# Wall-mounted lidar monitoring station

**Who and why**
- Operators of quarries, rail cuttings and plant want one scene scanned again and again, unattended, from an existing wall.
- The view is set at installation, and perhaps changed a few times a year after that. It must then stay put.

**Scanning**
- Range 100 m, field 360 by 30 degrees, 16 channels, 300 to 1,200 rpm.
- The half circle ahead of the sensor must be free of the station's own parts.
- Laser class 1 to IEC 60825-1.
- Air temperature is logged too.

**Aiming**
- Pan at least 110 degrees each way, at any tilt.
- Tilt at least 40 degrees up and down.

**Site**
- Flat wall plate with four tapped M8 holes, 120 mm apart across and 244 mm apart in height.
- One site cable brings 24 V DC and a single data pair. Power draw: 25 W.
- Outdoors, IP65. Snow and ice: 50 N on top of the sensor head.
- A 150 N knock or pull, down at the head's tip or sideways at the sensor's lower end, must not break or bend anything, with the station closed or open for service.

**Size and mass** (level, aimed straight out)
- At most 650 mm out from the wall, 250 mm wide and 420 mm high.
- At most 8 kg, since one person lifts it.

**Service**
- Electronics are reached without taking the sensor down. Access opens at least 90 degrees and stays where it is left.

**Business**
- 150 stations a year.
- Works cost aim: EUR 1,500 without the scanning sensor.
- One-off tooling: EUR 20,000 in total.
- Processes and suppliers are open.

---

## What the brief asks of the structure

The knock decides more than the weight. Taken just behind the tip, 245 mm ahead of the pan axis, 150 N gives 150 × 0.245 = 37 N·m at the tilt pivot. Sideways at the sensor, 170 mm out, it gives 25.5 N·m about the pan axis. Snow adds 50 × 0.161 = 8 N·m at the tilt pivot.

A certified class 1 laser is no task for a firm building 150 stations. The lidar is bought sealed, with its own motor and certificate: 95 mm across, 91 mm high, 0.9 kg, 12 V, 10 W.

## Where the head hangs

| Layout | At the brief's limits | Verdict |
|---|---|---|
| Head under the box | 298 mm box + 220 mm head and neck = 518 mm high | over 420 |
| Arm on the wall beside the box | 182 + 102 mm flange = 284 mm wide | over 250 |
| Arm on the box's door | 638 × 223 × 367 mm | chosen |

The third layout needs one wall fixing, and the cable runs inside the arm. The price is a door that carries the head, so four M6 screws hold it shut.

The sensor sits 170 mm ahead of the pan axis. Directly below the axis, its closed top would stand where the cable comes down. Ahead of it, the cable drops through both axes and plugs into the sensor's side.

## Aiming by hand, holding by friction

Motors for a few adjustments a year would add cost, mass and power. Both aiming axes are hand-set; only the scan is driven, by the lidar's motor.

**Pan.** A 43.92 mm spigot on the cap turns in the arm's 44 mm bore. Two M6 screws lock it. A third, short screw stays tight on its own seat and reaches 3 mm into the spigot's groove, so it carries the head while the others are slack. At the groove the spigot is 36 mm outside and 25 mm inside: 39 N·m / 3,515 mm³ = 11 MPa. A lug and a rib stop the turn at 127 degrees each way, so the cable cannot wind up.

**Tilt.** The sensor gives 0.9 × 9.81 × 0.17 = 1.5 N·m; plate, lid and beam bring the weight's moment to about 2.1. With snow the clamp must hold 10 N·m.
- An M6 screw at 6 N·m pulls about 6 / (0.2 × 0.006) = 5 kN.
- One pivot screw a side, at a friction coefficient of 0.2 and a 5 mm friction radius, holds 2 × 5,000 × 0.2 × 0.005 = 10 N·m. That leaves no margin for snow and nothing for a knock.
- A second screw a side, in a curved slot 18.5 mm from the pivot, adds 37 N·m.

The clamped faces are blasted and left bare of powder.

## Keeping the nose from nodding

The carrier is 3 mm sheet, 161 mm wide. Alone it would bend between ears and sensor: a mean 24 N·m over 77 mm, with I = 362 mm⁴, turns the sensor by 0.074 rad, or 4 degrees. A 2 mm sheet beam, 32 mm deep, is therefore screwed under it by eight M4 screws. Its side walls run forward as wings that close in on the sensor. The head's first mode is estimated at 27 to 32 Hz, still to be tested, against 20 Hz at the top scan speed.

## Arm, door and box

The arm is a hollow casting, 48 mm deep over the socket and 85 mm at its root. Even at the socket end the knock gives under 10 MPa, so casting sets the 3.5 mm wall. Four M8 screws, 120 mm apart in height, hold it to the door.

The door hangs on two 5 mm pins, 170 mm apart. A bought folding stay with a braked knee is meant to hold it at any angle and stops it at 92 degrees. A 150 N push on the sensor is then 150 × 0.394 = 59 N·m. The stay acts 122 mm from the hinge, so it pulls with 485 N. With the head tilted up and panned 26 degrees away from the hinge, the sensor's lower end stands 249 + 215 = 464 mm from it: that makes 70 N·m and 570 N, which the stay must be ordered to bear. It stops nearly straight, which keeps most of that as tension.

The box stands on four 70 mm spacers, so that the door opens at any pan. Flat on the wall, a nose panned more than about 45 degrees toward the hinge would meet the wall before the door reached 90 degrees. On the spacers, with the door at its stop, the pan axis is 101 mm in front of the hinge and the head, tilted up, reaches 254 mm from it: 254 − 101 = 153 mm behind the hinge, with the wall at 93 + 70 = 163 mm.

A 2.5 mm cord in a 1.9 mm groove seals the door. The machined rims meet, so the squeeze is always 0.6 mm.

## Four castings for a EUR 20,000 tooling budget

By my estimate, pressure dies for box, door, arm and cap would cost several times the budget. Sand patterns and core boxes should fit it, and ask for draft, rounded roots and machining at rims, hinges, bores, seats and the spigot. No other piece needs a mould.

| Pieces | Material | Process |
|---|---|---|
| Box, door, arm, cap | aluminium A356 | sand cast, machined, powder coated |
| Yoke, carrier plate, beam | aluminium 5052-H32 | laser, bent, powder coated |
| Equipment plate | aluminium 5052-H32 | laser, left bare |
| Roof lid | PC | routed from plate |
| Name plate | PC | laser-cut film |
| Arm gasket | EPDM | laser-cut sheet |
| Thrust rings | acetal | turned |
| Flush nuts | stainless steel 303 | turned, tapped |
| Interface board | FR4 | etched, populated |

Bought: lidar, stay, wall spacers, pins, screws, seals, glands, vent, probe, rail devices, converter, modem and computer.

## One cable in, one cable out

A single inlet takes the 24 V and the data pair. Power passes terminals, a 4 A fused isolator and a surge protector to a 12 V, 60 W converter. The interface board feeds computer, modem and lidar, and reads the probe. One 8 mm cable loops from box to door, passes a gland in the door and runs through arm, cap, yoke and carrier to the lidar.

## Assembly and service

1. Fit the entries to the box, then the equipment plate, built up on the bench. Its outline leaves the four wall bolts reachable, and they go in next, through the spacers behind the box.
2. Hang the door on its pins and fix the stay.
3. Draw the cable through head, yoke, cap, arm and door before joining them.
4. Bolt on the arm over its gasket, push in the cap with the yoke screwed under it, fit the keeper and then the lock screws.
5. Hang the finished head, aim it and tighten it. Wire the cable and close the door.

Two 3 mm dowels locate the lidar. With 0.1 mm of play over 84 mm, the fit lets a unit turn by 0.07 degrees at most; errors in the hole positions add to that, and need a tolerance on the drawings.

## Check against the brief

| Target | Verdict |
|---|---|
| 650 × 250 × 420 mm | met: 638 × 223 × 367, spacers included |
| 8 kg | about 7.4 kg estimated; to be weighed |
| Scan ratings, class 1 | 100 m, 360 × 30 degrees, 16 channels, 300 to 1,200 rpm and class 1 are in the order specification; the chosen unit's data sheet and certificate must confirm them |
| Free half circle ahead | met when level, up to about 100 degrees of pan: the plate's edge is 36 degrees up, the field needs 15; missed beyond, and sooner with the head tilted up (from which pan is to be worked out), where the box comes into view. It hides only the wall behind it: does the buyer accept that? |
| Pan 110, tilt 40 degrees | met: 127 each way; 50 up, 55 down |
| Wall holes, one site cable | met: four M8 bolts at 120 × 244 mm, one inlet for 24 V and the data pair |
| Temperature logging | a probe under the box reads it; how far the box's heat and the sun raise the reading is to be tested, and may call for a shield |
| Snow 50 N | tilt clamp holds 47 N·m against 10 on paper; friction to be tested |
| 150 N knock | strength to be tested, with the door shut and open |
| 25 W | not yet shown in steady running: the computer's full 10 W would make it 25.6 W, so its firmware limits it to 9 W, and (10 + 9 + 3) / 0.9 = 24.4 W if the converter reaches 90%, which leaves 0.5 W for the interface board itself; if that is too little, the firmware's limit must come down; missed for a moment at each start, when the lidar's 2 A make it (24 + 9 + 3) / 0.9 = 40 W: does the site's supply bear that, or must the lidar be ordered with a gentler run-up? Both are to be measured at the inlet |
| IP65 | to be tested; the heat in the closed box, with about 14 W of its own and the sun, is to be worked out against the devices' ratings |
| Access without removing the sensor, 90 degrees | met: 92 degrees at any pan and tilt, with 10 mm left to the wall |
| Stays where left | braked knee; to be tested in wind |
| 150 a year, EUR 1,500, tooling EUR 20,000 | not costed; sand patterns, flat sheet, the routed lid and catalogue fittings serve it, but works cost and tooling need quotes |

Weak spots:
- **Aim after a knock.** With its screws at 6 N·m, the tilt clamp needs a friction coefficient of 0.17 to resist the full 39 N·m; at 4.5 N·m it would need 0.22. The pan locks are tightened to 4 N·m, which gives 3.3 kN at each screw. Level, the knock needs about 2.2 kN; with the head tilted up, the sensor's lower end stands up to 215 mm out and asks for 2.8 kN. Both hold at a friction coefficient of 0.2, which must be tested on the spigot too. With less, either may slip, and the station then needs re-aiming. The brief wants the view to stay put, so that clamp would then need more or larger screws.
- **View backward.** Toward the wall, the beam and box shade the upper channels.
- **Lidar interface.** Its hole pattern must be checked against the chosen unit's data sheet before carriers are cut.

## Before release

Release waits for the buyer's word on the view and on the run-up, and for every check and test still open above. If the buyer wants the half circle free at every pan and tilt, the place where the head hangs must be worked out again; the model that follows doesn't have that.

design.py (build123d, millimetres) builds the pieces and their assembly, and ends with product, the parts list, where each made piece names the folder of its shop programs. Its other words: bodies: what moves as one, the first standing still; joins: how the copies of a body hold; joints: a tree, each at 0 in the pose drawn; after: joints that move first; holds_by: the pair that keeps a setting, or hand, or load; stops: copies that meet at the end of a range; loops: pins that close a linkage; cables: drawn only; order: each copy with the way it comes from, and how far; show: about six seconds of the product at work; stands: false if it is held, hung or bolted down; mounted: what a wall, door or bench holds; comes_out: pulls right out; carries: the load of its use; yearly: how many are made in a year; spec: the ratings, loads, sizes and flows of such a product; drives: what moves each axis; tools: tool points with their payload. Part 1 of 2:

FILE: design.py
"""Wall-mounted lidar monitoring station: box, door, arm, heading socket, tilt yoke, and a spinning lidar under a roof."""

from functools import cache
from math import asin, atan, cos, degrees, hypot, pi, radians, sin, sqrt, tan

from build123d import *


# Castings
WALL = 3.5
DRAFT = 2
ROOT_R = 3

# Box and door. Their own z runs from the seam toward the wall, their y is up, the hinge is at -x.
SEAM_X, BOX_Z = 224, 218
BOX_W, BOX_H, BOX_CROWN_R, BOX_CORNER_R = 182, 291, 560, 12
BOX_DEPTH, DOOR_DEPTH, BOX_EDGE_R, DOOR_EDGE_R = 93, 42, 4, 3
BOX_LIP, BOX_LIP_DEPTH, DOOR_LIP, DOOR_LIP_DEPTH = 2.5, 7, 3.5, 6
LUG_Y, LUG_LENGTH, LUG_RISE, LUG_BACK, FAR_LUG_TIP = 85, 49, 25, 22, 108
HINGE_OUT = 109
KNUCKLE_R, KNUCKLE_GAP, KNUCKLE_PLAY, KNUCKLE_FLANK, NOTCH_FLANK, NOTCH_SEAT, WEDGE_RISE, DOOR_OPEN = 6, 3, 1.2, 95, 92.5, 104, 26.5, 92
NOTCH_R = 3.2  # the cutter rounds the corners between the knuckles
PIN_D, PIN_LENGTH, PIN_HEAD, PIN_PLAY, PIN_LIFT, RING_D = 5, 48, (8, 1.6), 0.2, 0.5, 9
DOOR_SCREW_OUT, DOOR_SCREW_UP, DOOR_SCREW_SEAT, DOOR_SCREW_LENGTH, DOOR_SCREW_SINK_D = 99.5, 15, 10, 25, 12
DOOR_SCREWS = [(side * DOOR_SCREW_OUT, level * LUG_Y + DOOR_SCREW_UP) for side in (-1, 1) for level in (1, -1)]
CORD_D, CORD_OUT, CORD_GROOVE_W, CORD_GROOVE_DEPTH = 2.5, -0.25, 3.3, 1.9
RIDGE_Y, RIDGE_W, RIDGE_HIGH, NAME_PLATE_TOP, NAME_PLATE_INSET, NAME_PLATE_T = -85, 5, 1.2, -89, 5, 0.5
WALL_BOLTS = [(x, y) for y in (122, -122) for x in (-60, 60)]
WALL_PAD_D, WALL_PAD_HIGH, SEAL_RING_T = 20, 8, 1.2
WALL_SPACER = (8.4, 16, 70)  # bore, outside, length: room for the head between the open door and the wall
PLATE_BOSSES = [(x, y) for y in (100, -100) for x in (-66, 66)]
PLATE_BOSS_D, PLATE_BOSS_HIGH = 12, 15
FLANGE_BOSS_D, FLANGE_BOSS_HIGH, GLAND_BOSS_D, GLAND_BOSS_HIGH = 18, 23, 28, 6.5
DOOR_EARTH, EARTH_BOSS_HIGH, RIB_HIGH = (-66, 112), 15, 6
STAY_Y, STAY_BACK, STAY_REACH, STAY_HOLES, STAY_PAD_T = 117, 10, 10.5, (11, 21), 6  # the folding stay's feet, on the far walls
STAY_ARM, STAY_W, STAY_T, STAY_GAP, STAY_DOG_R, STAY_RIVET_D = 142, 16, 3, 0.04, 12.5, 6  # it stops nearly straight, so that a push on the open door mostly pulls on it
INLET_AT, PROBE_AT = (-33, 64), (17, 23)  # across, and back from the seam
VENT_AT = (36, 68)
INLET_M, GLAND_M, VENT_M, ENTRY_SEAL_T, ENTRY_SEAL_FREE, ENTRY_NUT_T = 20, 16, 12, 1.5, 2, 5
PROBE_D, PROBE_OUT, PROBE_GLAND_HIGH = 6, 46, 22

# Arm. Its origin is the middle of the socket's rim.
SOCKET_Z, SOCKET_D, ARM_DRAFT = 220, 60, 1.5
ARM_TOP, ARM_TOP_FALL, ARM_UNDER, ARM_UNDER_FALL, ARM_SPREAD = 71, 2, 23, 15.5, 1
ARM_TOP_R, ARM_UNDER_R, ARM_ROOT_UNDER_R, FLARE_X, FLARE_R, ELBOW_BLEND = 14, 18, 24, 154, 11, 7
FLANGE_UP, FLANGE_W, FLANGE_H, FLANGE_R, FLANGE_FRONT, FLANGE_SEAT, PAD_HIGH = 23, 102, 158, 8, 164.5, 166, 1
FLANGE_BOLTS = [(y, z) for z in (60, -60) for y in (-39, 39)]
FLANGE_WEB, FLANGE_RIM, SPOTFACE_D, NOTCH_W, NOTCH_DEPTH = 4, 4, 18, 20, 10
ARM_GASKET_T, ARM_GASKET_SET, ARM_GASKET_HOLE, GASKET_STOP_HOLE = 2, 1.6, 34, 17  # four washers in it carry the clamp
PAD_FACE = -DOOR_DEPTH - PAD_HIGH
FLANGE_BACK = SEAM_X + PAD_FACE - ARM_GASKET_SET
EYE_X, EYE_W, EYE_DROP, EYE_T, EYE_SLOT = 80, 27, 11, 5, (13, 5.5)
SOCKET_BORE, SOCKET_DEPTH = 44, 28
LOCK_UP, LOCK_ANGLES, LOCK_LENGTH = 11, (60, 300), 16
KEEPER_ANGLE, KEEPER_SEAT, KEEPER_SEAT_D, KEEPER_LENGTH = 180, 29, 12, 10  # this screw stays tight: it carries the head while the other two are slack
HEADING_LIMIT, STOP_RIB_T, STOP_RIB_R, STOP_RIB_Z, STOP_LUG_HIGH = 127, 6, 15, (30, 37, 48), 10

# Cap. Its origin is the middle of its rim.
CAP_Z, CAP_D, CAP_SKIRT, CAP_SHOULDER_R, CAP_SLOPE, CAP_SLOPE_RUN, CAP_NECK_R, CAP_HIGH = 159, 140, 6, 20, 60, 13, 37, 60.5
CAP_CEILING, SPIGOT_D, SPIGOT_LENGTH, SPIGOT_BORE, SPIGOT_GROOVE_D, SPIGOT_GROOVE_W = 55, 43.92, 26, 25, 36, 6.5
CAP_HOLES = [(41.75, 0), (23, 41.75), (-23, 41.75), (-41.75, 0), (-23, -41.75), (23, -41.75)]  # camera pattern 46 x 83.5, M4
CAP_BOSS_D = 10

# Yoke and carrier plate
SHEET_T, SHEET_R = 3, 4
TILT_Z, YOKE_W, CHEEK_LENGTH, CHEEK_SHOULDER, CHEEK_POINT, CHEEK_POINT_R = 132, 168, 89, 23, 65.5, 9
SLOT_R, SLOT_W, SLOT_ANGLE, SPARE_ANGLE = 18.5, 6.5, 87, 60
CARRIER_Z, CARRIER_W, EAR_LENGTH, EAR_FOOT, EAR_TOP, EAR_R, RELIEF_W = 91, 161, 90, 8.5, 49.5, 37.5, 4
EAR_PLAY = 0.3  # a side, until the tilt screws draw cheek and ear together; there both are blasted and left bare
EAR_OUT = YOKE_W / 2 - SHEET_T - EAR_PLAY
FLUSH_NUT_D, FLUSH_NUT_HEAD, FLUSH_NUT_SHY, FLUSH_NUT_TIGHT = 8.7, 12, 0.1, 0.06  # its head is sunk in the ear's inner face
TILT_SCREW_LENGTH, GROMMET_X, GROMMET_HOLE, YOKE_GROMMET_HOLE = 10, -13, 15, 32
SENSOR_X = -170

# Beam and roof lid
BEAM_T, BEAM_R, BEAM_DEPTH, BEAM_END_HIGH, BEAM_W, BEAM_REAR = 2, 2, 32, 30, 158, 42
CREASE_X, CREASE_ANGLE, WING_LENGTH, NOSE_ANGLE, NOSE_LENGTH = -45, 10, 65, 40, 42  # each side wall turns in twice: at the crease as a wing, and then as a nose
BEAM_Z = CARRIER_Z - BEAM_DEPTH
BEAM_LIP, BEAM_SEAM = 20, 0.5  # the lips are screwed to the carrier, so that the walls stiffen it; wings and noses pass the floor with a seam
BEAM_RELIEF = 1.5  # a notch at each end of a long bend
LIP_SCREW_IN, SIDE_SCREWS, WING_SCREWS = 12, (72, 12), (-12, -50)  # in from the wall, and along it from the crease
BEAM_DRAINS, DRAIN_D = [(26, 0), (-104, 30), (-104, -30)], 4
LID_X, LID_D, LID_HIGH, LID_WALL, LID_EDGE_R = -161, 160, 16, 2.5, 2
LID_RIBS, LID_TURN, LID_RIB_W, LID_RIB_REACH, LID_CORNER_R = 12, 5, 2.5, 8, 3.2
LID_SCREW_R, LID_BOSS_D = 59, 9

# Sensor, a bought lidar: heights above its underside
SENSOR_D, BAND_Z, WINDOW_D, END_CAP_HIGH, END_CAP_EDGE_R = 95, 57, 92, 7.5, 2.5
MOUNT_R, PIN_HOLE_D, PIN_HOLE_DEPTH, PIN_SLOT_LENGTH, PIN_HOLE_LEAD = 42, 3.1, 5, 4.5, 0.5  # its mounting face: four M4, and a hole and a slot for two 3 mm dowels
PORT_Z, PORT_BOSS_D, PORT_M = 79.5, 18, 12
WINDOW_BORE, WINDOW_LAP = 86, 3
TURRET_D, TURRET_GAP, JOURNAL_D, JOURNAL_LENGTH, JOURNAL_PLAY = 80, 1, 20, 15, 0.04
LENS_Z, LENS_Y, LENS_D, LENS_SUNK = 32.5, 18, 16, 10

# Equipment plate, as seen from the open door: x toward the hinge, z out of the wall
PLATE_T, PLATE_W, PLATE_FOOT, PLATE_SHOULDER, PLATE_TOP, PLATE_TOP_W = 2, 160, -108, 108, 128, 96
RAIL_Y, RAIL_LENGTH, RAIL_SCREWS = -48, 156, (-60, 0, 60)
RAIL_W, RAIL_HIGH, RAIL_BASE, RAIL_T = 35, 7.5, 27, 1  # EN 60715 TS 35 x 7.5
TERMINAL_X, ISOLATOR_X, SURGE_X, LINE_X, SUPPLY_X, MODEM_X, END_STOP_X = (63, 56.5, 50), 37.5, 22.6, 13.4, -16, -56, (70, -73)
BOARD_Y, BOARD_SIZE, BOARD_T, BOARD_HOLES, STANDOFF_HIGH = 29, (120, 50), 1.6, (110, 40), 10
COMPUTER_Y, COMPUTER_SIZE, COMPUTER_HOLES, PLATE_EARTH = 94, (96, 64, 38), (106, 20), (70, 62)
POST_AT, POST_HIGH, CLIP_REACH, CLIP_R = (68, -14), 50, 11, 6

# Keyed sockets on the interface board, in its own x and y
INTERFACE_PLUGS = {"supply": (-33, -15), "modem": (-52, 0), "computer": (-34, 19), "serial": (-16, 19), "network": (34, 12), "sensor": (33.5, -18), "probe": (10.5, -19)}

# ISO metric coarse threads and their clearance holes
PITCH = {2: 0.4, 3: 0.5, 4: 0.7, 5: 0.8, 6: 1, 8: 1.25}
CLEAR = {2: 2.4, 3: 3.4, 4: 4.5, 6: 6.6, 8: 9}
# Blind tapped holes: thread, its depth, depth of the drill's full diameter
FLANGE_TAP, BOSS_TAP, CAP_TAP, LID_TAP, MOUNT_TAP = (8, 15.5, 18), (4, 9, 11), (4, 9, 12), (3, 8.5, 10.5), (4, 8.5, 11)
DOWEL_D, DOWEL_LENGTH = 3, 8  # the grooved half is fast in the carrier, and the sensor slips over the smooth half
STANDOFF_D, CLINCH_D = 4.2, 5.4  # holes for self-clinching M3 standoffs and M4 nuts

UP = (Align.CENTER, Align.CENTER, Align.MIN)
DOWN = (Align.CENTER, Align.CENTER, Align.MAX)
FLIP = Rot(180, 0, 0)


# ---------------------------------------------------------------- features

def slope(angle):
    return tan(radians(angle))


def polar(r, angle):
    return r * cos(radians(angle)), r * sin(radians(angle))


def circle_of(r, count, first=0):
    return [polar(r, first + k * 360 / count) for k in range(count)]


def turned(*corners):
    """A body of revolution about z through corners (r, z); a third number chamfers that corner."""
    with BuildPart() as body:
        with BuildSketch(Plane.XZ) as section:
            with BuildLine():
                Polyline(*[c[:2] for c in corners], close=True)
            make_face()
            for r, z, size in (c for c in corners if len(c) > 2):
                chamfer(section.vertices().sort_by_distance((r, z, 0))[0], size)
        revolve(axis=Axis.Z)
    return body.part


def sleeve(bore, outside, high, z=0):
    return turned((bore / 2, z), (outside / 2, z), (outside / 2, z + high), (bore / 2, z + high))


@cache
def tapped(d, thread, drilled):
    """A blind tapped hole, down from z = 0, that ends in the drill's point."""
    core = (d - PITCH[d]) / 2
    return turned((0, 0), (d / 2, 0), (d / 2, -thread), (core, -thread), (core, -drilled), (0, -drilled - core / slope(59)))


def countersunk(d, depth):
    """A clearance hole, down from z = 0, for an ISO 10642 head."""
    head, hole = 1.12 * d, CLEAR[d] / 2
    return turned((0, 0), (head, 0), (hole, hole - head), (hole, -depth), (0, -depth))


def boss(d, high):
    """A drafted boss with a filleted root, sunk into the floor at z = 0."""
    foot = d / 2 + high * slope(DRAFT)
    with BuildPart() as body:
        with BuildSketch(Plane.XZ):
            with BuildLine():
                Polyline((foot + ROOT_R * 0.6, 0), (foot + ROOT_R * 0.6, -1), (0, -1), (0, high), (d / 2, high), (foot - ROOT_R * 0.9 * slope(DRAFT), ROOT_R * 0.9))
                RadiusArc((foot - ROOT_R * 0.9 * slope(DRAFT), ROOT_R * 0.9), (foot + ROOT_R * 0.6, 0), -ROOT_R * 1.3)
            make_face()
        revolve(axis=Axis.Z)
    return body.part


def rib(a, b, high):
    """A drafted rib on the floor at z = 0, from a to b."""
    way = Vector(*b) - Vector(*a)
    with BuildPart() as body:
        with BuildSketch(Plane(a, x_dir=Vector(0, 0, 1).cross(way), z_dir=way)):
            Polygon((-3.5, -1), (3.5, -1), (1.9, 1.2), (1.5, high), (-1.5, high), (-1.9, 1.2), align=None)
        extrude(amount=way.length)
    return body.part


def folded(base, flanges, t, r):
    """Sheet: a base, and flanges (a, b, outline) bent up square. The bend starts on the base's edge a to b; the outline starts where it ends."""
    with BuildPart() as sheet:
        extrude(base, amount=t, dir=(0, 0, 1))
        for a, b, outline in flanges:
            a, b = Vector(*a), Vector(*b)
            way = (b - a).normalized()
            out = way.cross(Vector(0, 0, 1))
            with BuildSketch(Plane(b, x_dir=out, z_dir=-way)):
                with Locations((0, t + r)):
                    Circle(t + r)
                    Circle(r, mode=Mode.SUBTRACT)
                Rectangle(t + r, t + r, align=Align.MIN, mode=Mode.INTERSECT)
            extrude(amount=(b - a).length)
            with BuildSketch(Plane((a + b) / 2 + out * r + Vector(0, 0, t + r), x_dir=way, z_dir=out)):
                add(outline)
            extrude(amount=t)
    return sheet.part


def flat(outline, t):
    with BuildPart() as sheet:
        extrude(outline, amount=t, dir=(0, 0, 1))
    return sheet.part


def holes(places, d):
    with BuildSketch() as sketch:
        with Locations(*places):
            Circle(d / 2)
    return sketch.sketch


# ---------------------------------------------------------------- box and door

def barrel(out=0):
    """The outline of the box at the seam, with its crowned top and bottom, grown by out."""
    with BuildSketch() as outline:
        Rectangle(BOX_W + 2 * out, 2 * BOX_H)
        for side in (1, -1):
            with Locations((0, side * (BOX_H / 2 - BOX_CROWN_R))):
                Circle(BOX_CROWN_R + out, mode=Mode.INTERSECT)
        fillet(outline.vertices(), BOX_CORNER_R + out)
    return outline.sketch


def tub(out, depth, edge_r=0, draft=DRAFT):
    """The outline, drafted from the seam to z = depth."""
    with BuildPart() as body:
        loft([barrel(out).face(), (Pos(0, 0, depth) * barrel(out - abs(depth) * slope(draft))).face()], ruled=True)
        if edge_r:
            fillet(body.edges().group_by(Axis.Z)[-1 if depth > 0 else 0], edge_r)
    return body.part


def lug(profile, y0, y1):
    """A lug of that profile (x, z) from y0 to y1, its ends drafted both ways from the seam."""
    lean = 30 * slope(DRAFT)
    with BuildPart() as body:
        with BuildSketch(Plane.YZ):
            Polygon((y0, 0), (y0 + lean, -30), (y1 - lean, -30), (y1, 0), (y1 - lean, 30), (y0 + lean, 30), align=None)
        extrude(amount=BOX_W, both=True)
        with BuildSketch(Plane.XZ):
            add(profile)
        extrude(amount=BOX_H, both=True, mode=Mode.INTERSECT)
    return body.part


def far_lug(depth, stock):
    """The plain lug opposite a hinge, from the seam to z = depth: a wedge on the door, a block on the box."""
    way, root = (1 if depth > 0 else -1), BOX_W / 2 - 2
    tip = FAR_LUG_TIP - 8 * slope(DRAFT)
    back = [(tip - 10 * slope(DRAFT), depth - 4), (tip - 4, depth), (root, depth)] if depth > 0 else [(root, depth - 1)]
    land = [(root + 2, -way * stock), (FAR_LUG_TIP - stock * slope(DRAFT), -way * stock)] if stock else []
    with BuildSketch() as profile:
        with BuildLine():
            Polyline((root, 0), *land, (FAR_LUG_TIP, 0), (tip, way * 8), *back, close=True)
        make_face()
    return profile.sketch


def hinge_lug(door, stock):
    """The profile (x, z) of a hinge lug round its knuckle: a wedge on the door, a block on the box."""
    x, r, root = -HINGE_OUT, KNUCKLE_R, 2 - BOX_W / 2
    with BuildSketch() as profile:
        with BuildLine():
            if door:
                toe = (x - r * cos(pi / 4), -r * cos(pi / 4))
                ThreePointArc(toe, (x - r, 0), (x, r))
                Polyline((x, r), *([(x + stock, r + stock)] if stock else []), (-KNUCKLE_FLANK + stock, r + stock), (-KNUCKLE_FLANK + 2 * stock, 0), (root, 0), (root, -WEDGE_RISE), toe)
            else:
                toe = (x + r * cos(pi / 4), -r * cos(pi / 4))
                side = x - r + (LUG_BACK - 7) * slope(DRAFT)
                ThreePointArc(toe, (x, -r), (x - r, 0))
                Polyline((x - r, 0), (side, LUG_BACK - 7), (side + 7, LUG_BACK), (root, LUG_BACK), (root, 0), (toe[0] - toe[1], 0), toe)
        make_face()
    return profile.sketch


def lug_spans():
    return [(level * LUG_Y - LUG_LENGTH / 2, level * LUG_Y + LUG_LENGTH / 2) for level in (1, -1)]


def notches(half, flank):
    """The cut in the upper (1) or lower (-1) half of each hinge lug."""
    length, width = LUG_LENGTH / 2 + KNUCKLE_GAP / 2 + 4, 28
    with BuildSketch() as cuts:
        with Locations(*[(-flank - width / 2, level * LUG_Y + half * (length - KNUCKLE_GAP) / 2) for level in (1, -1)]):
            RectangleRounded(width, length, NOTCH_R)
    return cuts.sketch


def entry(at):
    """The place of a fitting on the box's underside, its z pointing out of the wall."""
    x, z = at
    r = BOX_CROWN_R - z * slope(DRAFT)
    out = Vector(x / r, -sqrt(1 - (x / r) ** 2), 0)
    normal = (out + Vector(0, 0, slope(DRAFT))).normalized()
    return Plane(Vector(0, BOX_CROWN_R - BOX_H / 2, z) + out * r, x_dir=Vector(-out.Y, out.X, 0), z_dir=normal).location


STAY_X = BOX_W / 2 - WALL - STAY_BACK * slope(DRAFT) - STAY_REACH / cos(radians(DRAFT))


def stay_foot(side):
    """The place of the stay's pivot in the box (1) or the door (-1): x toward the far wall, y away from the seam."""
    return Plane((STAY_X, STAY_Y, side * STAY_BACK), x_dir=(1, 0, side * slope(DRAFT)), z_dir=(0, -side, 0)).location


def stay_screws(side):
    """The places of a foot's screws on the outside of the wall."""
    return [stay_foot(side) * Location((STAY_REACH + WALL, y, 0), (0, 90, 0)) for y in STAY_HOLES]


def box_skin(stock=0):
    """The box as a solid; stock is the foundry's machining allowance."""
    with BuildPart() as box:
        add(tub(0, BOX_DEPTH, BOX_EDGE_R))
        add(tub(BOX_LIP, BOX_LIP_DEPTH, 2))
        if stock:
            add(tub(BOX_LIP, -stock))
        for y0, y1 in lug_spans():
            add(lug(hinge_lug(False, stock), y0, y1))
            add(lug(far_lug(LUG_BACK, stock), y0, y1))
    return box.part


def box_room(stock=0):
    """The hollow, round the pads for the wall bolts and the ribbed bosses for the equipment plate."""
    with BuildPart() as room:
        add(tub(-WALL, BOX_DEPTH - WALL, ROOT_R))
        with Locations(Plane.XY.offset(BOX_DEPTH - WALL).reverse()):
            with Locations(*WALL_BOLTS):
                add(boss(WALL_PAD_D, WALL_PAD_HIGH - WALL + stock), mode=Mode.SUBTRACT)
            with Locations(*PLATE_BOSSES):
                add(boss(PLATE_BOSS_D, PLATE_BOSS_HIGH - WALL + stock), mode=Mode.SUBTRACT)
            for a, b in ((0, 1), (2, 3), (0, 3), (1, 2)):
                add(rib(PLATE_BOSSES[a], PLATE_BOSSES[b], RIB_HIGH - 1), mode=Mode.SUBTRACT)
    return room.part


def make_box():
    with BuildPart() as box:
        add(box_skin())
        add(box_room(), mode=Mode.SUBTRACT)
        # The upper half of each hinge lug is cut back for the door's knuckle
        with BuildSketch(Plane.XY.offset(KNUCKLE_R)):
            add(notches(1, NOTCH_FLANK))
        extrude(amount=-3 * KNUCKLE_R, mode=Mode.SUBTRACT)
        # Beyond the screw's seat the floor is lower, so that the cast knuckle turns freely
        with BuildSketch(Plane.XY.offset(KNUCKLE_R)):
            add(notches(1, NOTCH_SEAT))
        extrude(amount=KNUCKLE_PLAY, mode=Mode.SUBTRACT)
        with Locations(*stay_screws(1)):
            Cylinder(CLEAR[4] / 2, 3 * WALL, mode=Mode.SUBTRACT)
        with Locations(Location((-HINGE_OUT, 0, 0), (90, 0, 0))):
            Cylinder(PIN_D / 2, BOX_H, mode=Mode.SUBTRACT)
        with Locations(*DOOR_SCREWS):
            Cylinder(3, 2 * LUG_BACK + 2, mode=Mode.SUBTRACT)
        with Locations(Plane.XY.offset(BOX_DEPTH - PLATE_BOSS_HIGH).reverse()):
            with Locations(*PLATE_BOSSES):
                add(tapped(*BOSS_TAP), mode=Mode.SUBTRACT)
        with Locations(*[(x, y, BOX_DEPTH) for x, y in WALL_BOLTS]):
            Cylinder(CLEAR[8] / 2, 2 * WALL_PAD_HIGH + 2, mode=Mode.SUBTRACT)
        for at, thread in ((INLET_AT, INLET_M), (PROBE_AT, GLAND_M), (VENT_AT, VENT_M)):
            with Locations(entry(at)):
                Cylinder((thread + 0.5) / 2, 3 * WALL, mode=Mode.SUBTRACT)
    return box.part


FLANGE_Y = SOCKET_Z + FLANGE_UP - BOX_Z
DOOR_BOLTS = [(x, y + FLANGE_Y) for x, y in FLANGE_BOLTS]


def door_skin(stock=0):
    with BuildPart() as door:
        add(tub(0, -DOOR_DEPTH, DOOR_EDGE_R))
        add(tub(DOOR_LIP, -DOOR_LIP_DEPTH, 2.5))
        if stock:
            add(tub(DOOR_LIP, stock))
        for y0, y1 in lug_spans():
            add(lug(hinge_lug(True, stock), y0, y1))
            add(lug(far_lug(-LUG_RISE, stock), y0, y1))
        # Pad for the arm, and the ridge over the name plate
        with BuildSketch(Plane.XY.offset(-DOOR_DEPTH)):
            with Locations((0, FLANGE_Y)):
                RectangleRounded(FLANGE_W, FLANGE_H, FLANGE_R)
        extrude(amount=PAD_FACE + DOOR_DEPTH - stock, taper=5)
        with BuildSketch(Plane.XY.offset(1 - DOOR_DEPTH)):
            with Locations((0, RIDGE_Y)):
                Rectangle(BOX_W - 6, RIDGE_W + 1)
        extrude(amount=-1 - RIDGE_HIGH, taper=25)
    return door.part


def door_room(stock=0):
    """The hollow, round the ribbed bosses that carry the arm."""
    reach_x, reach_y = BOX_W / 2 - WALL, BOX_H / 2 - WALL - 2
    with BuildPart() as room:
        add(tub(-WALL, WALL - DOOR_DEPTH, ROOT_R))
        with Locations(Plane.XY.offset(WALL - DOOR_DEPTH)):
            with Locations(*DOOR_BOLTS):
                add(boss(FLANGE_BOSS_D, FLANGE_BOSS_HIGH - WALL), mode=Mode.SUBTRACT)
            with Locations((0, FLANGE_Y)):
                add(boss(GLAND_BOSS_D, GLAND_BOSS_HIGH - WALL + stock), mode=Mode.SUBTRACT)
            with Locations(DOOR_EARTH):
                add(boss(PLATE_BOSS_D, EARTH_BOSS_HIGH - WALL + stock), mode=Mode.SUBTRACT)
            for x, y in DOOR_BOLTS[::3]:
                add(rib((-reach_x, y), (reach_x, y), RIB_HIGH + 2), mode=Mode.SUBTRACT)
                add(rib((x, -reach_y), (x, reach_y), RIB_HIGH + 2), mode=Mode.SUBTRACT)
    return room.part


def make_door():
    with BuildPart() as door:
        add(door_skin())
        add(door_room(), mode=Mode.SUBTRACT)
        # The lower half of each hinge lug is cut back for the box's knuckle
        with BuildSketch(Plane.XY.offset(-KNUCKLE_R - KNUCKLE_PLAY)):
            add(notches(-1, BOX_W / 2 + DOOR_LIP))
        extrude(amount=3 * KNUCKLE_R, mode=Mode.SUBTRACT)
        with Locations(Location((-HINGE_OUT, 0, 0), (90, 0, 0))):
            Cylinder((PIN_D + PIN_PLAY) / 2, BOX_H, mode=Mode.SUBTRACT)
        with Locations(*stay_screws(-1)):
            Cylinder(CLEAR[4] / 2, 3 * WALL, mode=Mode.SUBTRACT)
        with Locations(*[(x, y, -DOOR_SCREW_SEAT) for x, y in DOOR_SCREWS]):
            Cylinder(CLEAR[6] / 2, 2 * LUG_RISE, mode=Mode.SUBTRACT)
            Cylinder(DOOR_SCREW_SINK_D / 2, LUG_RISE, align=DOWN, mode=Mode.SUBTRACT)
        with BuildSketch():
            add(barrel(CORD_OUT + CORD_GROOVE_W / 2))
            add(barrel(CORD_OUT - CORD_GROOVE_W / 2), mode=Mode.SUBTRACT)
        extrude(amount=-CORD_GROOVE_DEPTH, mode=Mode.SUBTRACT)
        with Locations(*[Pos(x, y, PAD_FACE) * FLIP for x, y in DOOR_BOLTS]):
            add(tapped(*FLANGE_TAP), mode=Mode.SUBTRACT)
        with Locations((0, FLANGE_Y, PAD_FACE)):
            Cylinder(GLAND_M / 2, 3 * GLAND_BOSS_HIGH, mode=Mode.SUBTRACT)
        with Locations((*DOOR_EARTH, EARTH_BOSS_HIGH - DOOR_DEPTH)):
            add(tapped(*BOSS_TAP), mode=Mode.SUBTRACT)
    return door.part


def make_door_seal():
    path = barrel(CORD_OUT).wire()
    with BuildPart() as seal:
        with BuildSketch(Plane(path @ 0, z_dir=path % 0)):
            Circle(CORD_D / 2)
        sweep(path=path)
    return seal.part


def name_plate_outline():
    with BuildSketch() as outline:
        add(barrel(-NAME_PLATE_INSET))
        with Locations((0, NAME_PLATE_TOP)):
            Rectangle(BOX_W, BOX_H, align=(Align.CENTER, Align.MIN), mode=Mode.SUBTRACT)
    return outline.sketch


def make_name_plate():
    return flat(name_plate_outline(), NAME_PLATE_T)


def make_thrust_ring():
    high = KNUCKLE_GAP - 0.05
    return turned(((PIN_D + PIN_PLAY) / 2, 0), (RING_D / 2, 0), (RING_D / 2, high, 0.3), ((PIN_D + PIN_PLAY) / 2, high))


# ---------------------------------------------------------------- arm and cap

def arm_section(x, grow=0):
    """The arm's section at x, drafted from its middle plane."""
    half = SOCKET_D / 2 + x * slope(ARM_SPREAD) + grow
    top, under = ARM_TOP - x * slope(ARM_TOP_FALL) + grow, ARM_UNDER - x * slope(ARM_UNDER_FALL) - grow
    lean = half * slope(ARM_DRAFT)
    with BuildSketch(Plane.YZ.offset(x)) as section:
        with BuildLine():
            Polyline((0, top), (-half, top - lean), (-half, under + lean), (0, under), (half, under + lean), (half, top - lean), close=True)
        make_face()
        fillet([v for v in section.vertices() if abs(v.X) > 1 and v.Y > (top + under) / 2], ARM_TOP_R + grow)
        fillet([v for v in section.vertices() if abs(v.X) > half - 0.01 and v.Y < under + 2], ARM_UNDER_R + (ARM_ROOT_UNDER_R - ARM_UNDER_R) * x / FLARE_X + grow)
    return section.sketch.face()


def arm_body(grow, foot):
    """Elbow, beam and flared root; with a negative grow, the room inside them."""
    r, top = SOCKET_D / 2 + grow, ARM_TOP + grow
    with BuildPart() as body:
        with BuildSketch(Plane.YZ) as nose:
            with BuildLine():
                Polyline((0, foot), (r, foot), (r, top - r * slope(ARM_DRAFT)), (0, top), close=True)
            make_face()
            fillet(nose.vertices().sort_by_distance((r, top, 0))[0], ARM_TOP_R + grow)
        revolve(axis=Axis.Z, revolution_arc=180)
        with BuildSketch(Plane.XY.offset(foot)):
            Circle(r)
        extrude(amount=ARM_TOP - ARM_TOP_R - 5 - foot)
        loft([arm_section(0, grow), arm_section(FLARE_X, grow)], ruled=True)
        flare = FLARE_R - grow
        loft([arm_section(FLARE_X + flare * sin(radians(a)), grow + flare * (1 - cos(radians(a)))) for a in range(0, 81, 16)])
    return body.part


def elbow_blend(body):
    """The fillet between socket and underside, lofted round the socket; it runs out toward the flanks."""
    r, sunk = SOCKET_D / 2, Vector(-0.15, 0.15)
    with BuildPart() as blend:
        for angle in range(-80, 81, 10):
            corner, far = (Vector(at, body.find_intersection_points(Axis((*polar(at, angle), -SOCKET_D), (0, 0, 1)))[0][0].Z)
                           for at in (r + 0.01, r + ELBOW_BLEND * cos(radians(angle)) ** 2))
            with BuildSketch(Plane.XZ.rotated((0, 0, angle))):
                with BuildLine():
                    face = Bezier(corner + sunk - (0, (far - corner).length), corner + sunk, far + sunk)
                    Polyline(face @ 1, corner + sunk * 15, face @ 0)
                make_face()
        loft()
    return blend.part


def arm_skin(stock=0, back=FLANGE_BACK):
    """The arm as a solid."""
    lean = FLANGE_W / 2 * slope(1)
    with BuildPart() as flange:
        with BuildSketch(Plane.YZ.offset(FLANGE_FRONT - 2)) as outline:
            with Locations((0, FLANGE_UP)):
                w, h = FLANGE_W / 2, FLANGE_H / 2
                Polygon((0, h + lean / 2), (-w, h - lean / 2), (-w, lean / 2 - h), (0, -h - lean / 2), (w, lean / 2 - h), (w, h - lean / 2), align=None)
            fillet([v for v in outline.vertices() if abs(v.X) > 1], FLANGE_R)
        extrude(amount=back - FLANGE_FRONT + 2)
        with BuildSketch() as plan:
            with BuildLine():
                Polyline((FLANGE_FRONT - lean, 0), (FLANGE_FRONT, -w - 0.1), (back + 1, -w - 0.1), (back + 1, w + 0.1), (FLANGE_FRONT, w + 0.1), close=True)
            make_face()
            fillet([v for v in plan.vertices() if abs(v.X - FLANGE_FRONT) < 0.01], 2)
        extrude(amount=FLANGE_H, both=True, mode=Mode.INTERSECT)
    with BuildPart() as arm:
        add(arm_body(0, -stock))
        add(elbow_blend(arm.part))
        add(flange.part)
        # Eye for the safety lanyard
        with BuildSketch(Plane.XZ) as eye:
            with Locations(Location((EYE_X, ARM_UNDER - EYE_X * slope(ARM_UNDER_FALL)), -ARM_UNDER_FALL)):
                Polygon((-EYE_W / 2 - 1, 2), (-EYE_W / 2 + 3, -EYE_DROP), (EYE_W / 2 - 3, -EYE_DROP), (EYE_W / 2 + 1, 2), align=None)
                fillet(eye.vertices().sort_by_distance((EYE_X - 5, -40, 0))[:2], 7)
                with Locations((0, -EYE_SLOT[1] / 2 - 0.5)):
                    SlotOverall(*EYE_SLOT, mode=Mode.SUBTRACT)
        extrude(amount=EYE_T / 2, both=True)
    return arm.part


def flange_recess():
    with BuildSketch() as recess:
        Rectangle(FLANGE_W - 2 * FLANGE_RIM, FLANGE_H - 2 * FLANGE_RIM)
        with Locations(*[(y + 11 * y / abs(y), z + 11 * z / abs(z)) for y, z in FLANGE_BOLTS]):
            RectangleRounded(40, 40, 9, mode=Mode.SUBTRACT)
        fillet([v for v in recess.vertices() if abs(v.X) > FLANGE_W / 2 - FLANGE_RIM - 0.01 or abs(v.Y) > FLANGE_H / 2 - FLANGE_RIM - 0.01], ROOT_R)
    return recess.sketch


def arm_room(stock=0, back=FLANGE_BACK):
    """The hollow that the core leaves, from the socket to the flange's back."""
    with BuildPart() as room:
        add(arm_body(-WALL, SOCKET_DEPTH))
        with Locations((0, 0, -stock)):
            Cylinder(SOCKET_BORE / 2 - stock, SOCKET_DEPTH + stock + 1, align=UP)
        with BuildSketch(Plane.YZ.offset(FLANGE_FRONT + FLANGE_WEB - 0.5)):
            with Locations((0, FLANGE_UP)):
                add(flange_recess())
        extrude(amount=back - FLANGE_FRONT - FLANGE_WEB + 0.5, taper=-1.5)
        # The rib that the cap's lug meets at each end of the heading
        with BuildSketch(Plane.XZ):
            wall, (foot, shoulder, top) = 1 - SOCKET_D / 2, STOP_RIB_Z
            Polygon((wall, foot), (-STOP_RIB_R, foot), (-STOP_RIB_R, shoulder), (wall, top), align=None)
        extrude(amount=STOP_RIB_T / 2, both=True, mode=Mode.SUBTRACT)
    return room.part


def make_arm():
    with BuildPart() as arm:
        add(arm_skin())
        add(arm_room(), mode=Mode.SUBTRACT)
        add(turned((0, 0), (SOCKET_BORE / 2 + 0.8, 0), (SOCKET_BORE / 2, 0.8), (0, 0.8)), mode=Mode.SUBTRACT)
        with Locations(Plane.YZ.offset(FLANGE_SEAT)):
            with Locations(*[(y, z + FLANGE_UP) for y, z in FLANGE_BOLTS]):
                Cylinder(CLEAR[8] / 2, FLANGE_W / 2, mode=Mode.SUBTRACT)
                Cylinder(SPOTFACE_D / 2, 6, align=DOWN, mode=Mode.SUBTRACT)
        with Locations((FLANGE_BACK, 0, FLANGE_UP - FLANGE_H / 2)):
            Box(2 * NOTCH_DEPTH, NOTCH_W, 3 * FLANGE_RIM, mode=Mode.SUBTRACT)
        with Locations(*[Location((0, 0, LOCK_UP), a) * Rot(0, 90, 0) for a in (*LOCK_ANGLES, KEEPER_ANGLE)]):
            Cylinder(3, SOCKET_D / 2 + 0.2, align=UP, mode=Mode.SUBTRACT)
        with Locations(Location((0, 0, LOCK_UP), KEEPER_ANGLE) * Location((KEEPER_SEAT, 0, 0), (0, 90, 0))):
            Cylinder(KEEPER_SEAT_D / 2, 3, align=UP, mode=Mode.SUBTRACT)
    return arm.part


def arm_gasket_outline():
    with BuildSketch() as outline:
        RectangleRounded(FLANGE_W - 1, FLANGE_H - 1, FLANGE_R)
        Circle(ARM_GASKET_HOLE / 2, mode=Mode.SUBTRACT)
        add(holes(FLANGE_BOLTS, GASKET_STOP_HOLE), mode=Mode.SUBTRACT)
    return outline.sketch


def make_arm_gasket():
    return flat(arm_gasket_outline(), ARM_GASKET_T)


def bell(inset, foot, top):
    """The cap's bell from z = foot to top: skirt, round shoulder, slope, hollow neck."""
    with BuildPart() as body:
        with BuildSketch(Plane.XZ):
            with BuildLine():
                skirt = Line((CAP_D / 2 - inset - foot * slope(DRAFT), foot), (CAP_D / 2 - inset - CAP_SKIRT * slope(DRAFT), CAP_SKIRT))
                shoulder = JernArc(skirt @ 1, skirt % 1, CAP_SHOULDER_R - inset, CAP_SLOPE - DRAFT)
                run = Line(shoulder @ 1, shoulder @ 1 + shoulder % 1 * CAP_SLOPE_RUN)
                neck = JernArc(run @ 1, run % 1, CAP_NECK_R + inset, DRAFT + 1 - CAP_SLOPE)
                Polyline(neck @ 1, neck @ 1 + neck % 1 * 10, (0, (neck @ 1).Y + 10), (0, foot), skirt @ 0)
            make_face()
            with Locations((0, top)):
                Rectangle(CAP_D, CAP_D, align=(Align.CENTER, Align.MIN), mode=Mode.SUBTRACT)
        revolve(axis=Axis.Z)
    return body.part


def cap_room(stock=0):
    """The hollow, round six bosses."""
    with BuildPart() as room:
        add(bell(WALL, -stock, CAP_CEILING))
        fillet(room.edges().group_by(Axis.Z)[-1], ROOT_R)
        with Locations(*[(x, y, -2) for x, y in CAP_HOLES]):
            Cone(CAP_BOSS_D / 2, CAP_BOSS_D / 2 + CAP_CEILING * slope(DRAFT), CAP_CEILING, align=UP, mode=Mode.SUBTRACT)
    return room.part


SPIGOT_GROOVE_TOP, SPIGOT_TOP = SOCKET_Z + LOCK_UP - CAP_Z + 3, CAP_HIGH + SPIGOT_LENGTH


def spigot_profile():
    r, top, groove = SPIGOT_D / 2, SPIGOT_TOP, SPIGOT_GROOVE_TOP
    return [(r - 1, top + STOP_LUG_HIGH, 0.5), (r - 1, top), (r, top - 1), (r, groove), (SPIGOT_GROOVE_D / 2, groove), (SPIGOT_GROOVE_D / 2, groove - SPIGOT_GROOVE_W), (r, groove - SPIGOT_GROOVE_W), (r, CAP_HIGH)]


def beside_stop_lug():
    """What is milled off the spigot's end; each flank of the lug that stays lies flat on the arm's rib."""
    half = 180 - HEADING_LIMIT
    apex, (x, y) = STOP_RIB_T / 2 / sin(radians(half)), polar(2 * SOCKET_D, half)
    with BuildSketch() as room:
        Circle(SOCKET_D / 2 + 3)
        Polygon((apex, 0), (apex + x, -y), (apex + x, y), align=None, mode=Mode.SUBTRACT)
    return room.sketch


def make_cap():
    with BuildPart() as cap:
        add(bell(0, 0, CAP_HIGH))
        add(cap_room(), mode=Mode.SUBTRACT)
        add(turned((0, CAP_HIGH), (0, SPIGOT_TOP + STOP_LUG_HIGH), *spigot_profile()))
        with BuildSketch(Plane.XY.offset(SPIGOT_TOP)):
            add(beside_stop_lug())
        extrude(amount=STOP_LUG_HIGH, mode=Mode.SUBTRACT)
        Cylinder(SPIGOT_BORE / 2, 2 * CAP_D, mode=Mode.SUBTRACT)
        with Locations(*[Pos(x, y) * FLIP for x, y in CAP_HOLES]):
            add(tapped(*CAP_TAP), mode=Mode.SUBTRACT)
    return cap.part


# ---------------------------------------------------------------- yoke, carrier plate, beam and lid

BEND, BEAM_BEND = SHEET_T + SHEET_R, BEAM_T + BEAM_R

# The beam's far wall: the frames of its three faces have x along the face toward the rear, and y outward
SIDE = Pos(CREASE_X, BEAM_W / 2)
WING = SIDE * Rot(0, 0, CREASE_ANGLE)
NOSE = WING * Location((-WING_LENGTH, 0), NOSE_ANGLE)
CREASE_SETBACK, NOSE_SETBACK = (BEAM_BEND * slope(angle / 2) for angle in (CREASE_ANGLE, NOSE_ANGLE))
LIP_SETBACK = BEAM_LIP * slope(CREASE_ANGLE / 2) + BEAM_SEAM  # so that the two lips pass each other as the crease is bent
SIDE_SPAN, WING_SPAN = (CREASE_SETBACK + BEAM_RELIEF, BEAM_REAR - BEAM_BEND - BEAM_RELIEF - CREASE_X), (NOSE_SETBACK + BEAM_RELIEF - WING_LENGTH, -LIP_SETBACK)  # of the long bends


def on_wall(face, along, inset):
    return tuple((face * Pos(along, -inset)).position)[:2]


BEAM_SCREWS = [(x, side * y) for face, places in ((SIDE, SIDE_SCREWS), (WING, WING_SCREWS)) for x, y in (on_wall(face, along, LIP_SCREW_IN) for along in places) for side in (-1, 1)]


def yoke_sheet():
    """The yoke, upside down: a disc under the cap, and two pointed cheeks with pivot and slot."""
    x, y, pivot = CHEEK_LENGTH / 2, YOKE_W / 2 - BEND, CAP_Z - TILT_Z - BEND
    with BuildSketch() as top:
        Circle(CAP_D / 2)
        Rectangle(2 * x, 2 * y)
        fillet([v for v in top.vertices() if abs(abs(v.X) - x) < 0.01 and abs(v.Y) < y - 1], 2)
        add(holes(CAP_HOLES, CLEAR[4]), mode=Mode.SUBTRACT)
        Circle(YOKE_GROMMET_HOLE / 2, mode=Mode.SUBTRACT)
    with BuildSketch() as cheek:
        Polygon((-x, 0), (x, 0), (x, CHEEK_SHOULDER - BEND), (0, CHEEK_POINT - BEND), (-x, CHEEK_SHOULDER - BEND), align=None)
        fillet(cheek.vertices().group_by(Axis.Y)[1], 5)
        fillet(cheek.vertices().sort_by(Axis.Y)[-1], CHEEK_POINT_R)
        with Locations((0, pivot)):
            Circle(SLOT_W / 2, mode=Mode.SUBTRACT)
            SlotArc(Edge.make_circle(SLOT_R, start_angle=90 - SLOT_ANGLE, end_angle=90 + SLOT_ANGLE), SLOT_W, mode=Mode.SUBTRACT)
    return top.sketch, [((-x, -y), (x, -y), cheek.sketch), ((x, y), (-x, y), cheek.sketch)]


def make_yoke():
    return folded(*yoke_sheet(), SHEET_T, SHEET_R)


MOUNT_SCREWS = [(SENSOR_X + x, y) for x, y in circle_of(MOUNT_R, 4, 45)]
MOUNT_DOWELS = [(SENSOR_X + x, y) for x, y in circle_of(MOUNT_R, 2, 90)]
LID_BOSSES = circle_of(LID_SCREW_R, 4, 45)
LID_SCREWS = [(LID_X + x, y) for x, y in circle_of(LID_SCREW_R, 4, 45 + LID_TURN)]
TILT_SCREWS = [(0, 0), (0, -SLOT_R)]
SPARE_HOLES = [polar(SLOT_R, side * SPARE_ANGLE - 90) for side in (1, -1)]
NUT_SINK = (FLUSH_NUT_HEAD - FLUSH_NUT_D) / 2
NUT_SEATS = [Plane((x, side * (EAR_OUT - SHEET_T), TILT_Z - CARRIER_Z + z), x_dir=(-side, 0, 0), z_dir=(0, side, 0)).location for side in (-1, 1) for x, z in TILT_SCREWS]


def carrier_sheet(drilled=True):
    """The carrier: a plate with a round nose, and two round-topped ears that lie inside the yoke's cheeks."""
    x, y, pivot = EAR_LENGTH / 2, EAR_OUT - BEND, TILT_Z - CARRIER_Z - BEND
    with BuildSketch() as plate:
        with Locations((SENSOR_X, 0)):
            Circle(CARRIER_W / 2)
            Rectangle(-SENSOR_X - x - RELIEF_W / 2, CARRIER_W, align=(Align.MIN, Align.CENTER))
        Rectangle(2 * x + 2 * RELIEF_W, 2 * y)
        with Locations((x, 0)):
            Rectangle(x, CARRIER_W, align=(Align.MIN, Align.CENTER), mode=Mode.SUBTRACT)
        with Locations(*[(-x - RELIEF_W / 2, side * (y + 4)) for side in (1, -1)]):
            SlotOverall(14, RELIEF_W, rotation=90, mode=Mode.SUBTRACT)
        add(holes(MOUNT_SCREWS + BEAM_SCREWS, CLEAR[4]), mode=Mode.SUBTRACT)
        if drilled:
            add(holes(MOUNT_DOWELS, DOWEL_D), mode=Mode.SUBTRACT)
        add(holes([(GROMMET_X, 0)], GROMMET_HOLE), mode=Mode.SUBTRACT)
    foot, centre = EAR_FOOT - BEND, EAR_TOP - EAR_R - BEND
    touch = polar(EAR_R, degrees(atan((foot - centre) / x)) + 90 - degrees(asin(EAR_R / sqrt(x ** 2 + (foot - centre) ** 2))))
    with BuildSketch() as ear:
        with BuildLine():
            Polyline((-touch[0], centre + touch[1]), (-x, foot), (-x, 0), (x, 0), (x, foot), (touch[0], centre + touch[1]))
            ThreePointArc((touch[0], centre + touch[1]), (0, centre + EAR_R), (-touch[0], centre + touch[1]))
        make_face()
        if drilled:
            with Locations((0, pivot)):
                add(holes(TILT_SCREWS, FLUSH_NUT_D), mode=Mode.SUBTRACT)
                add(holes(SPARE_HOLES, 6), mode=Mode.SUBTRACT)
    return plate.sketch, [((-x, -y), (x, -y), ear.sketch), ((x, y), (-x, y), ear.sketch)]


def make_carrier():
    with BuildPart() as carrier:
        add(folded(*carrier_sheet(), SHEET_T, SHEET_R))
        with Locations(*[Pos(x, y) * FLIP for x, y in LID_SCREWS]):
            add(countersunk(3, SHEET_T), mode=Mode.SUBTRACT)
        with Locations(*NUT_SEATS):
            Cone(FLUSH_NUT_HEAD / 2, FLUSH_NUT_D / 2, NUT_SINK, align=UP, mode=Mode.SUBTRACT)
    return carrier.part


def flush_nut_profile():
    """From the shank's end to the rim of the head."""
    r = (FLUSH_NUT_D + FLUSH_NUT_TIGHT) / 2
    return [(r, SHEET_T - FLUSH_NUT_SHY, 0.2), (r, FLUSH_NUT_HEAD / 2 - r), (FLUSH_NUT_HEAD / 2 - 0.2, 0.2), (FLUSH_NUT_HEAD / 2 - 0.2, 0)]


def make_flush_nut():
    """Pressed in from inside the ear. The screw draws its countersunk head into the seat, which clamps the ear and keeps the nut from turning; its shank stops short of the cheek.
    A stock self-clinching flush nut of this size wants 3.2 mm of sheet, and bears less than the tilt screws' 6 N m."""
    return turned((3, 0), (3, SHEET_T - FLUSH_NUT_SHY), *flush_nut_profile())


def beam_wall(inset):
    """Crease, corner and end of the far side wall, so far inside its outer face."""
    return [on_wall(WING, -inset * slope(CREASE_ANGLE / 2), inset), on_wall(NOSE, -inset * slope(NOSE_ANGLE / 2), inset), on_wall(NOSE, -NOSE_LENGTH, inset)]


def beam_sheet():
    """The beam's floor, which tapers between the wings and is open toward the sensor, with its side walls and rear wall."""
    relief, (front, rear) = BEAM_RELIEF, (CREASE_X + x for x in SIDE_SPAN)
    x, y = BEAM_REAR - BEAM_BEND, BEAM_W / 2 - BEAM_BEND
    _, corner, nose = beam_wall(BEAM_T + BEAM_SEAM)
    half = [(x, y), (front, y), (front, y - relief), (corner[0] + (y - relief - corner[1]) / slope(CREASE_ANGLE), y - relief), corner, nose]
    with BuildSketch() as floor:
        Polygon(*[(px, -py) for px, py in half[::-1]], *half, align=None)
        with Locations((SENSOR_X, 0)):
            Circle(SENSOR_D / 2 + 0.7, mode=Mode.SUBTRACT)
        with Locations((x, y), (x, -y)):
            Circle(relief, mode=Mode.SUBTRACT)
        add(holes(BEAM_DRAINS, DRAIN_D), mode=Mode.SUBTRACT)
    flanges, lap, side, end = [], relief + BEAM_R - 0.2, BEAM_DEPTH - 2 * BEAM_BEND, BEAM_END_HIGH - BEAM_BEND
    for a, b, before, after, high in (((front, -y), (rear, -y), relief, lap, side), ((x, relief - y), (x, y - relief), lap, lap, end), ((rear, y), (front, y), lap, relief, side)):
        length = (Vector(*b) - Vector(*a)).length
        with BuildSketch() as wall:
            with Locations((-length / 2 - before, 0)):
                Rectangle(before + length + after, high, align=Align.MIN)
        flanges.append((a, b, wall.sketch))
    return floor.sketch, flanges


def make_beam():
    """A tray. Each side wall runs on past a shallow crease as a wing, and then as a nose that is bent in to the sensor; walls and wings have lips that are bent in under the carrier."""
    with BuildSketch() as plan:
        with BuildLine():
            outer, inner = (FilletPolyline((CREASE_X + SIDE_SPAN[0], BEAM_W / 2 - t), *beam_wall(t), radius=BEAM_BEND - t) for t in (0, BEAM_T))
            Line(outer @ 0, inner @ 0)
            Line(outer @ 1, inner @ 1)
        make_face()
    with BuildSketch(Plane.YZ) as lip:
        with BuildLine():
            outer, inner = (JernArc((-t, BEAM_DEPTH - BEAM_BEND), (0, 1), BEAM_BEND - t, 90) for t in (0, BEAM_T))
            Polyline(outer @ 1, (-BEAM_LIP, BEAM_DEPTH), (-BEAM_LIP, BEAM_DEPTH - BEAM_T), inner @ 1)
            Line(inner @ 0, outer @ 0)
        make_face()
    with BuildPart() as side:
        extrude(plan.sketch, amount=BEAM_END_HIGH, dir=(0, 0, 1))
        with Locations(WING * Pos(WING_SPAN[0] - BEAM_RELIEF, 0, BEAM_DEPTH - BEAM_BEND)):
            Box(2 * WING_LENGTH, BEAM_LIP, BEAM_BEND, align=(Align.MIN, Align.CENTER, Align.MIN), mode=Mode.SUBTRACT)
        with Locations(SIDE * Pos(SIDE_SPAN[0] - BEAM_RELIEF, 0)):
            Box(BEAM_RELIEF, BEAM_LIP, BEAM_BEND, align=(Align.MIN, Align.CENTER, Align.MIN), mode=Mode.SUBTRACT)
        for wall, (front, rear) in ((SIDE, SIDE_SPAN), (WING, WING_SPAN)):
            extrude(wall * Pos(front, 0) * lip.sketch, amount=rear - front, dir=wall.x_axis.direction)
    with BuildPart() as beam:
        add(folded(*beam_sheet(), BEAM_T, BEAM_R))
        add(side.part)
        mirror(side.part, about=Plane.XZ)
        with Locations(*[(x, y, BEAM_DEPTH) for x, y in BEAM_SCREWS]):
            Cylinder(CLINCH_D / 2, BEAM_T, align=DOWN, mode=Mode.SUBTRACT)
    return beam.part


def lid_pocket():
    r = LID_D / 2 - LID_WALL
    with BuildSketch() as pocket:
        Circle(r)
        with PolarLocations(r, LID_RIBS):
            SlotOverall(2 * LID_RIB_REACH, LID_RIB_W, mode=Mode.SUBTRACT)
        fillet([v for v in pocket.vertices() if Vector(v).length > r - 0.01], LID_CORNER_R)
        add(holes(LID_BOSSES, LID_BOSS_D), mode=Mode.SUBTRACT)
    return pocket.sketch

def make_roof_lid():
    with BuildPart() as lid:
        Cylinder(LID_D / 2, LID_HIGH, align=UP)
        fillet(lid.edges().sort_by(Axis.Z)[-1], LID_EDGE_R)
        extrude(lid_pocket(), amount=LID_HIGH - LID_WALL, dir=(0, 0, 1), mode=Mode.SUBTRACT)
        with Locations(*[Pos(x, y) * FLIP for x, y in LID_BOSSES]):
            add(tapped(*LID_TAP), mode=Mode.SUBTRACT)
    return lid.part


# ---------------------------------------------------------------- sensor: one bought, sealed unit

def make_sensor_base():
    """It holds the motor and the electronics, and gives their heat to the carrier by its mounting face."""
    r, lap, seat, floor = SENSOR_D / 2, BAND_Z - WINDOW_LAP, JOURNAL_D / 2, BAND_Z - WINDOW_LAP + JOURNAL_LENGTH
    pin_hole, pin_slot = [(x - SENSOR_X, y) for x, y in MOUNT_DOWELS]
    with BuildPart() as base:
        add(turned((0, CARRIER_Z), (r, CARRIER_Z, 0.5), (r, BAND_Z), (WINDOW_BORE / 2, BAND_Z), (WINDOW_BORE / 2, lap), (seat, lap), (seat, floor), (0, floor)))
        with BuildSketch(Plane.XY.offset(CARRIER_Z)):
            with Locations(pin_hole):
                Circle(PIN_HOLE_D / 2)
            with Locations(pin_slot):
                SlotOverall(PIN_SLOT_LENGTH, PIN_HOLE_D, rotation=90)
        extrude(amount=-PIN_HOLE_DEPTH, mode=Mode.SUBTRACT)
        chamfer(base.faces().sort_by(Axis.Z)[-1].inner_wires().edges(), PIN_HOLE_LEAD)
        with Locations(*[(x - SENSOR_X, y, CARRIER_Z) for x, y in MOUNT_SCREWS]):
            add(tapped(*MOUNT_TAP), mode=Mode.SUBTRACT)
        # Boss for the M12 socket, sheltered in the beam
        with Locations(Location((r, 0, PORT_Z), (0, 90, 0))):
            Cylinder(PORT_BOSS_D / 2, 2, align=DOWN)
    return base.part


def make_window():
    """Black to the eye and clear to infrared."""
    return sleeve(WINDOW_BORE, WINDOW_D, BAND_Z - END_CAP_HIGH, END_CAP_HIGH)


def make_end_cap():
    with BuildPart() as cap:
        Cylinder(SENSOR_D / 2, END_CAP_HIGH, align=UP)
        fillet(cap.edges().filter_by(GeomType.CIRCLE).sort_by(Axis.Z)[0], END_CAP_EDGE_R)
        Cylinder(WINDOW_BORE / 2, END_CAP_HIGH + WINDOW_LAP, align=UP)
    return cap.part


def make_turret():
    """The unit's moving part, with one lens that sends and one that receives."""
    r, journal = TURRET_D / 2, (JOURNAL_D - JOURNAL_PLAY) / 2
    foot, top, end = END_CAP_HIGH + WINDOW_LAP + TURRET_GAP, BAND_Z - WINDOW_LAP - TURRET_GAP, BAND_Z - WINDOW_LAP + JOURNAL_LENGTH - JOURNAL_PLAY
    with BuildPart() as turret:
        add(turned((0, foot), (r, foot), (r, top), (journal, top), (journal, end), (0, end)))
        with BuildSketch(Plane.YZ.offset(-r)):
            add(holes([(side * LENS_Y, LENS_Z) for side in (1, -1)], LENS_D))
        extrude(amount=LENS_SUNK, mode=Mode.SUBTRACT)
    return turret.part


def make_sensor_socket():
    """M12, eight poles, IEC 61076-2-101."""
    with BuildPart() as socket:
        add(turned((0, 0), (PORT_M / 2, 0), (PORT_M / 2, 13, 0.5), (0, 13)))
        add(hexagon(15, 3))
    return socket.part


# ---------------------------------------------------------------- interface board and equipment plate

BOARD_SCREWS = [(sx * BOARD_HOLES[0] / 2, sy * BOARD_HOLES[1] / 2) for sy in (1, -1) for sx in (1, 0, -1)]
COMPUTER_SCREWS = [(sx * COMPUTER_HOLES[0] / 2, sy * COMPUTER_HOLES[1] / 2) for sy in (1, -1) for sx in (1, -1)]
STANDOFFS = [(x, y + BOARD_Y) for x, y in BOARD_SCREWS]
PLATE_NUTS = [(x, RAIL_Y) for x in RAIL_SCREWS] + [(x, y + COMPUTER_Y - 14) for x, y in COMPUTER_SCREWS] + [PLATE_EARTH]


def make_interface_board():
    with BuildPart() as board:
        with BuildSketch():
            Rectangle(*BOARD_SIZE)
            add(holes(BOARD_SCREWS, 3.2), mode=Mode.SUBTRACT)
        extrude(amount=BOARD_T)
    return board.part


def equipment_plate_outline(drilled=True):
    x, top = PLATE_W / 2, PLATE_TOP_W / 2
    with BuildSketch() as plate:
        Polygon((-x, PLATE_FOOT), (x, PLATE_FOOT), (x, PLATE_SHOULDER), (top, PLATE_SHOULDER), (top, PLATE_TOP), (-top, PLATE_TOP), (-top, PLATE_SHOULDER), (-x, PLATE_SHOULDER), align=None)
        fillet(plate.vertices(), 4)
        add(holes(PLATE_BOSSES, CLEAR[4]), mode=Mode.SUBTRACT)
        if drilled:
            add(holes(PLATE_NUTS, CLINCH_D), mode=Mode.SUBTRACT)
            add(holes(STANDOFFS, STANDOFF_D), mode=Mode.SUBTRACT)
            add(holes([POST_AT], 4), mode=Mode.SUBTRACT)
    return plate.sketch


def make_equipment_plate():
    return flat(equipment_plate_outline(), PLATE_T)


# ---------------------------------------------------------------- standard parts

def hexagon(across, high, z=0):
    with BuildPart() as prism:
        with BuildSketch(Plane.XY.offset(z)):
            RegularPolygon(across / 2, 6, major_radius=False)
        extrude(amount=high)
    return prism.part


@cache
def make_screw(standard, d, length):
    """ISO 4762 cap, ISO 7380 button, ISO 10642 countersunk or ISO 4017 hexagon head."""
    # All recesses are plain hexagon sockets
    r, tip = d / 2, min(0.12 * d, 0.6)
    with BuildPart() as screw:
        add(turned((0, 0), (0, -length), (r, -length, tip), (r, 0)))
        if standard == "ISO4762":
            head = {2: 3.8, 3: 5.5, 4: 7, 6: 10}[d] / 2
            add(turned((0, 0), (head, 0), (head, d, 0.1 * d), (0, d)))
            add(hexagon({2: 1.5, 3: 2.5, 4: 3, 6: 5}[d], d, 0.45 * d), mode=Mode.SUBTRACT)
        elif standard == "ISO7380":
            head, high = {3: 5.7, 4: 7.6, 8: 14}[d] / 2, 0.55 * d
            with BuildSketch(Plane.XZ):
                with BuildLine():
                    Polyline((0.42 * head, high), (0, high), (0, 0), (head, 0), (head, 0.15 * high))
                    RadiusArc((0.42 * head, high), (head, 0.15 * high), 1.1 * head)
                make_face()
            revolve(axis=Axis.Z)
            add(hexagon({3: 2, 4: 2.5, 8: 5}[d], d, 0.35 * high), mode=Mode.SUBTRACT)
        elif standard == "ISO10642":
            add(turned((0, 0), (1.12 * d, 0), (r, -0.62 * d), (0, -0.62 * d)))
            add(hexagon({3: 2, 4: 2.5}[d], d, -0.44 * d), mode=Mode.SUBTRACT)
        else:
            add(hexagon(13, 5.3))
    return screw.part


def make_washer(d):
    return sleeve(*{6: (6.4, 12, 1.6), 8: (8.4, 16, 1.6)}[d])


def make_wall_spacer():
    return sleeve(*WALL_SPACER)


SEAL_RINGS = {4: (6, 9), 8: (11, 15)}


def make_seal_ring(d):
    """A bonded seal: the steel ring carries the screw's head, and the lip inside it is squeezed by a fifth."""
    return sleeve(*SEAL_RINGS[d], SEAL_RING_T)


def make_seal_lip(d):
    return sleeve(d, SEAL_RINGS[d][0], SEAL_RING_T + 0.3, -0.15)


def make_pin(d, length):
    """ISO 8745: three grooves swell its lower half."""
    r = d / 2
    return turned((0, 0), (r, 0, d / 10), (r, 1), (r + 0.04, 1.5), (r + 0.04, length / 2 - 0.5), (r, length / 2), (r, length, d / 10), (0, length))


def make_hinge_pin():
    """Its grooved half is fast in the box; its head keeps the door from being lifted off."""
    with BuildPart() as pin:
        add(make_pin(PIN_D, PIN_LENGTH))
        with Locations((0, 0, PIN_LENGTH)):
            Cylinder(PIN_D / 2, 1, align=DOWN)
            add(turned((0, 0), (PIN_HEAD[0] / 2, 0), (PIN_HEAD[0] / 2, PIN_HEAD[1], 0.5), (0, PIN_HEAD[1])))
    return pin.part


# The stay's knee, with the door shut and with it open
STAY_FOLDED = 2 * degrees(asin(STAY_BACK / STAY_ARM))
STAY_SPREAD = 2 * degrees(asin(hypot(HINGE_OUT + STAY_X, STAY_BACK) * sin(radians(DOOR_OPEN / 2) + atan(STAY_BACK / (HINGE_OUT + STAY_X))) / STAY_ARM))
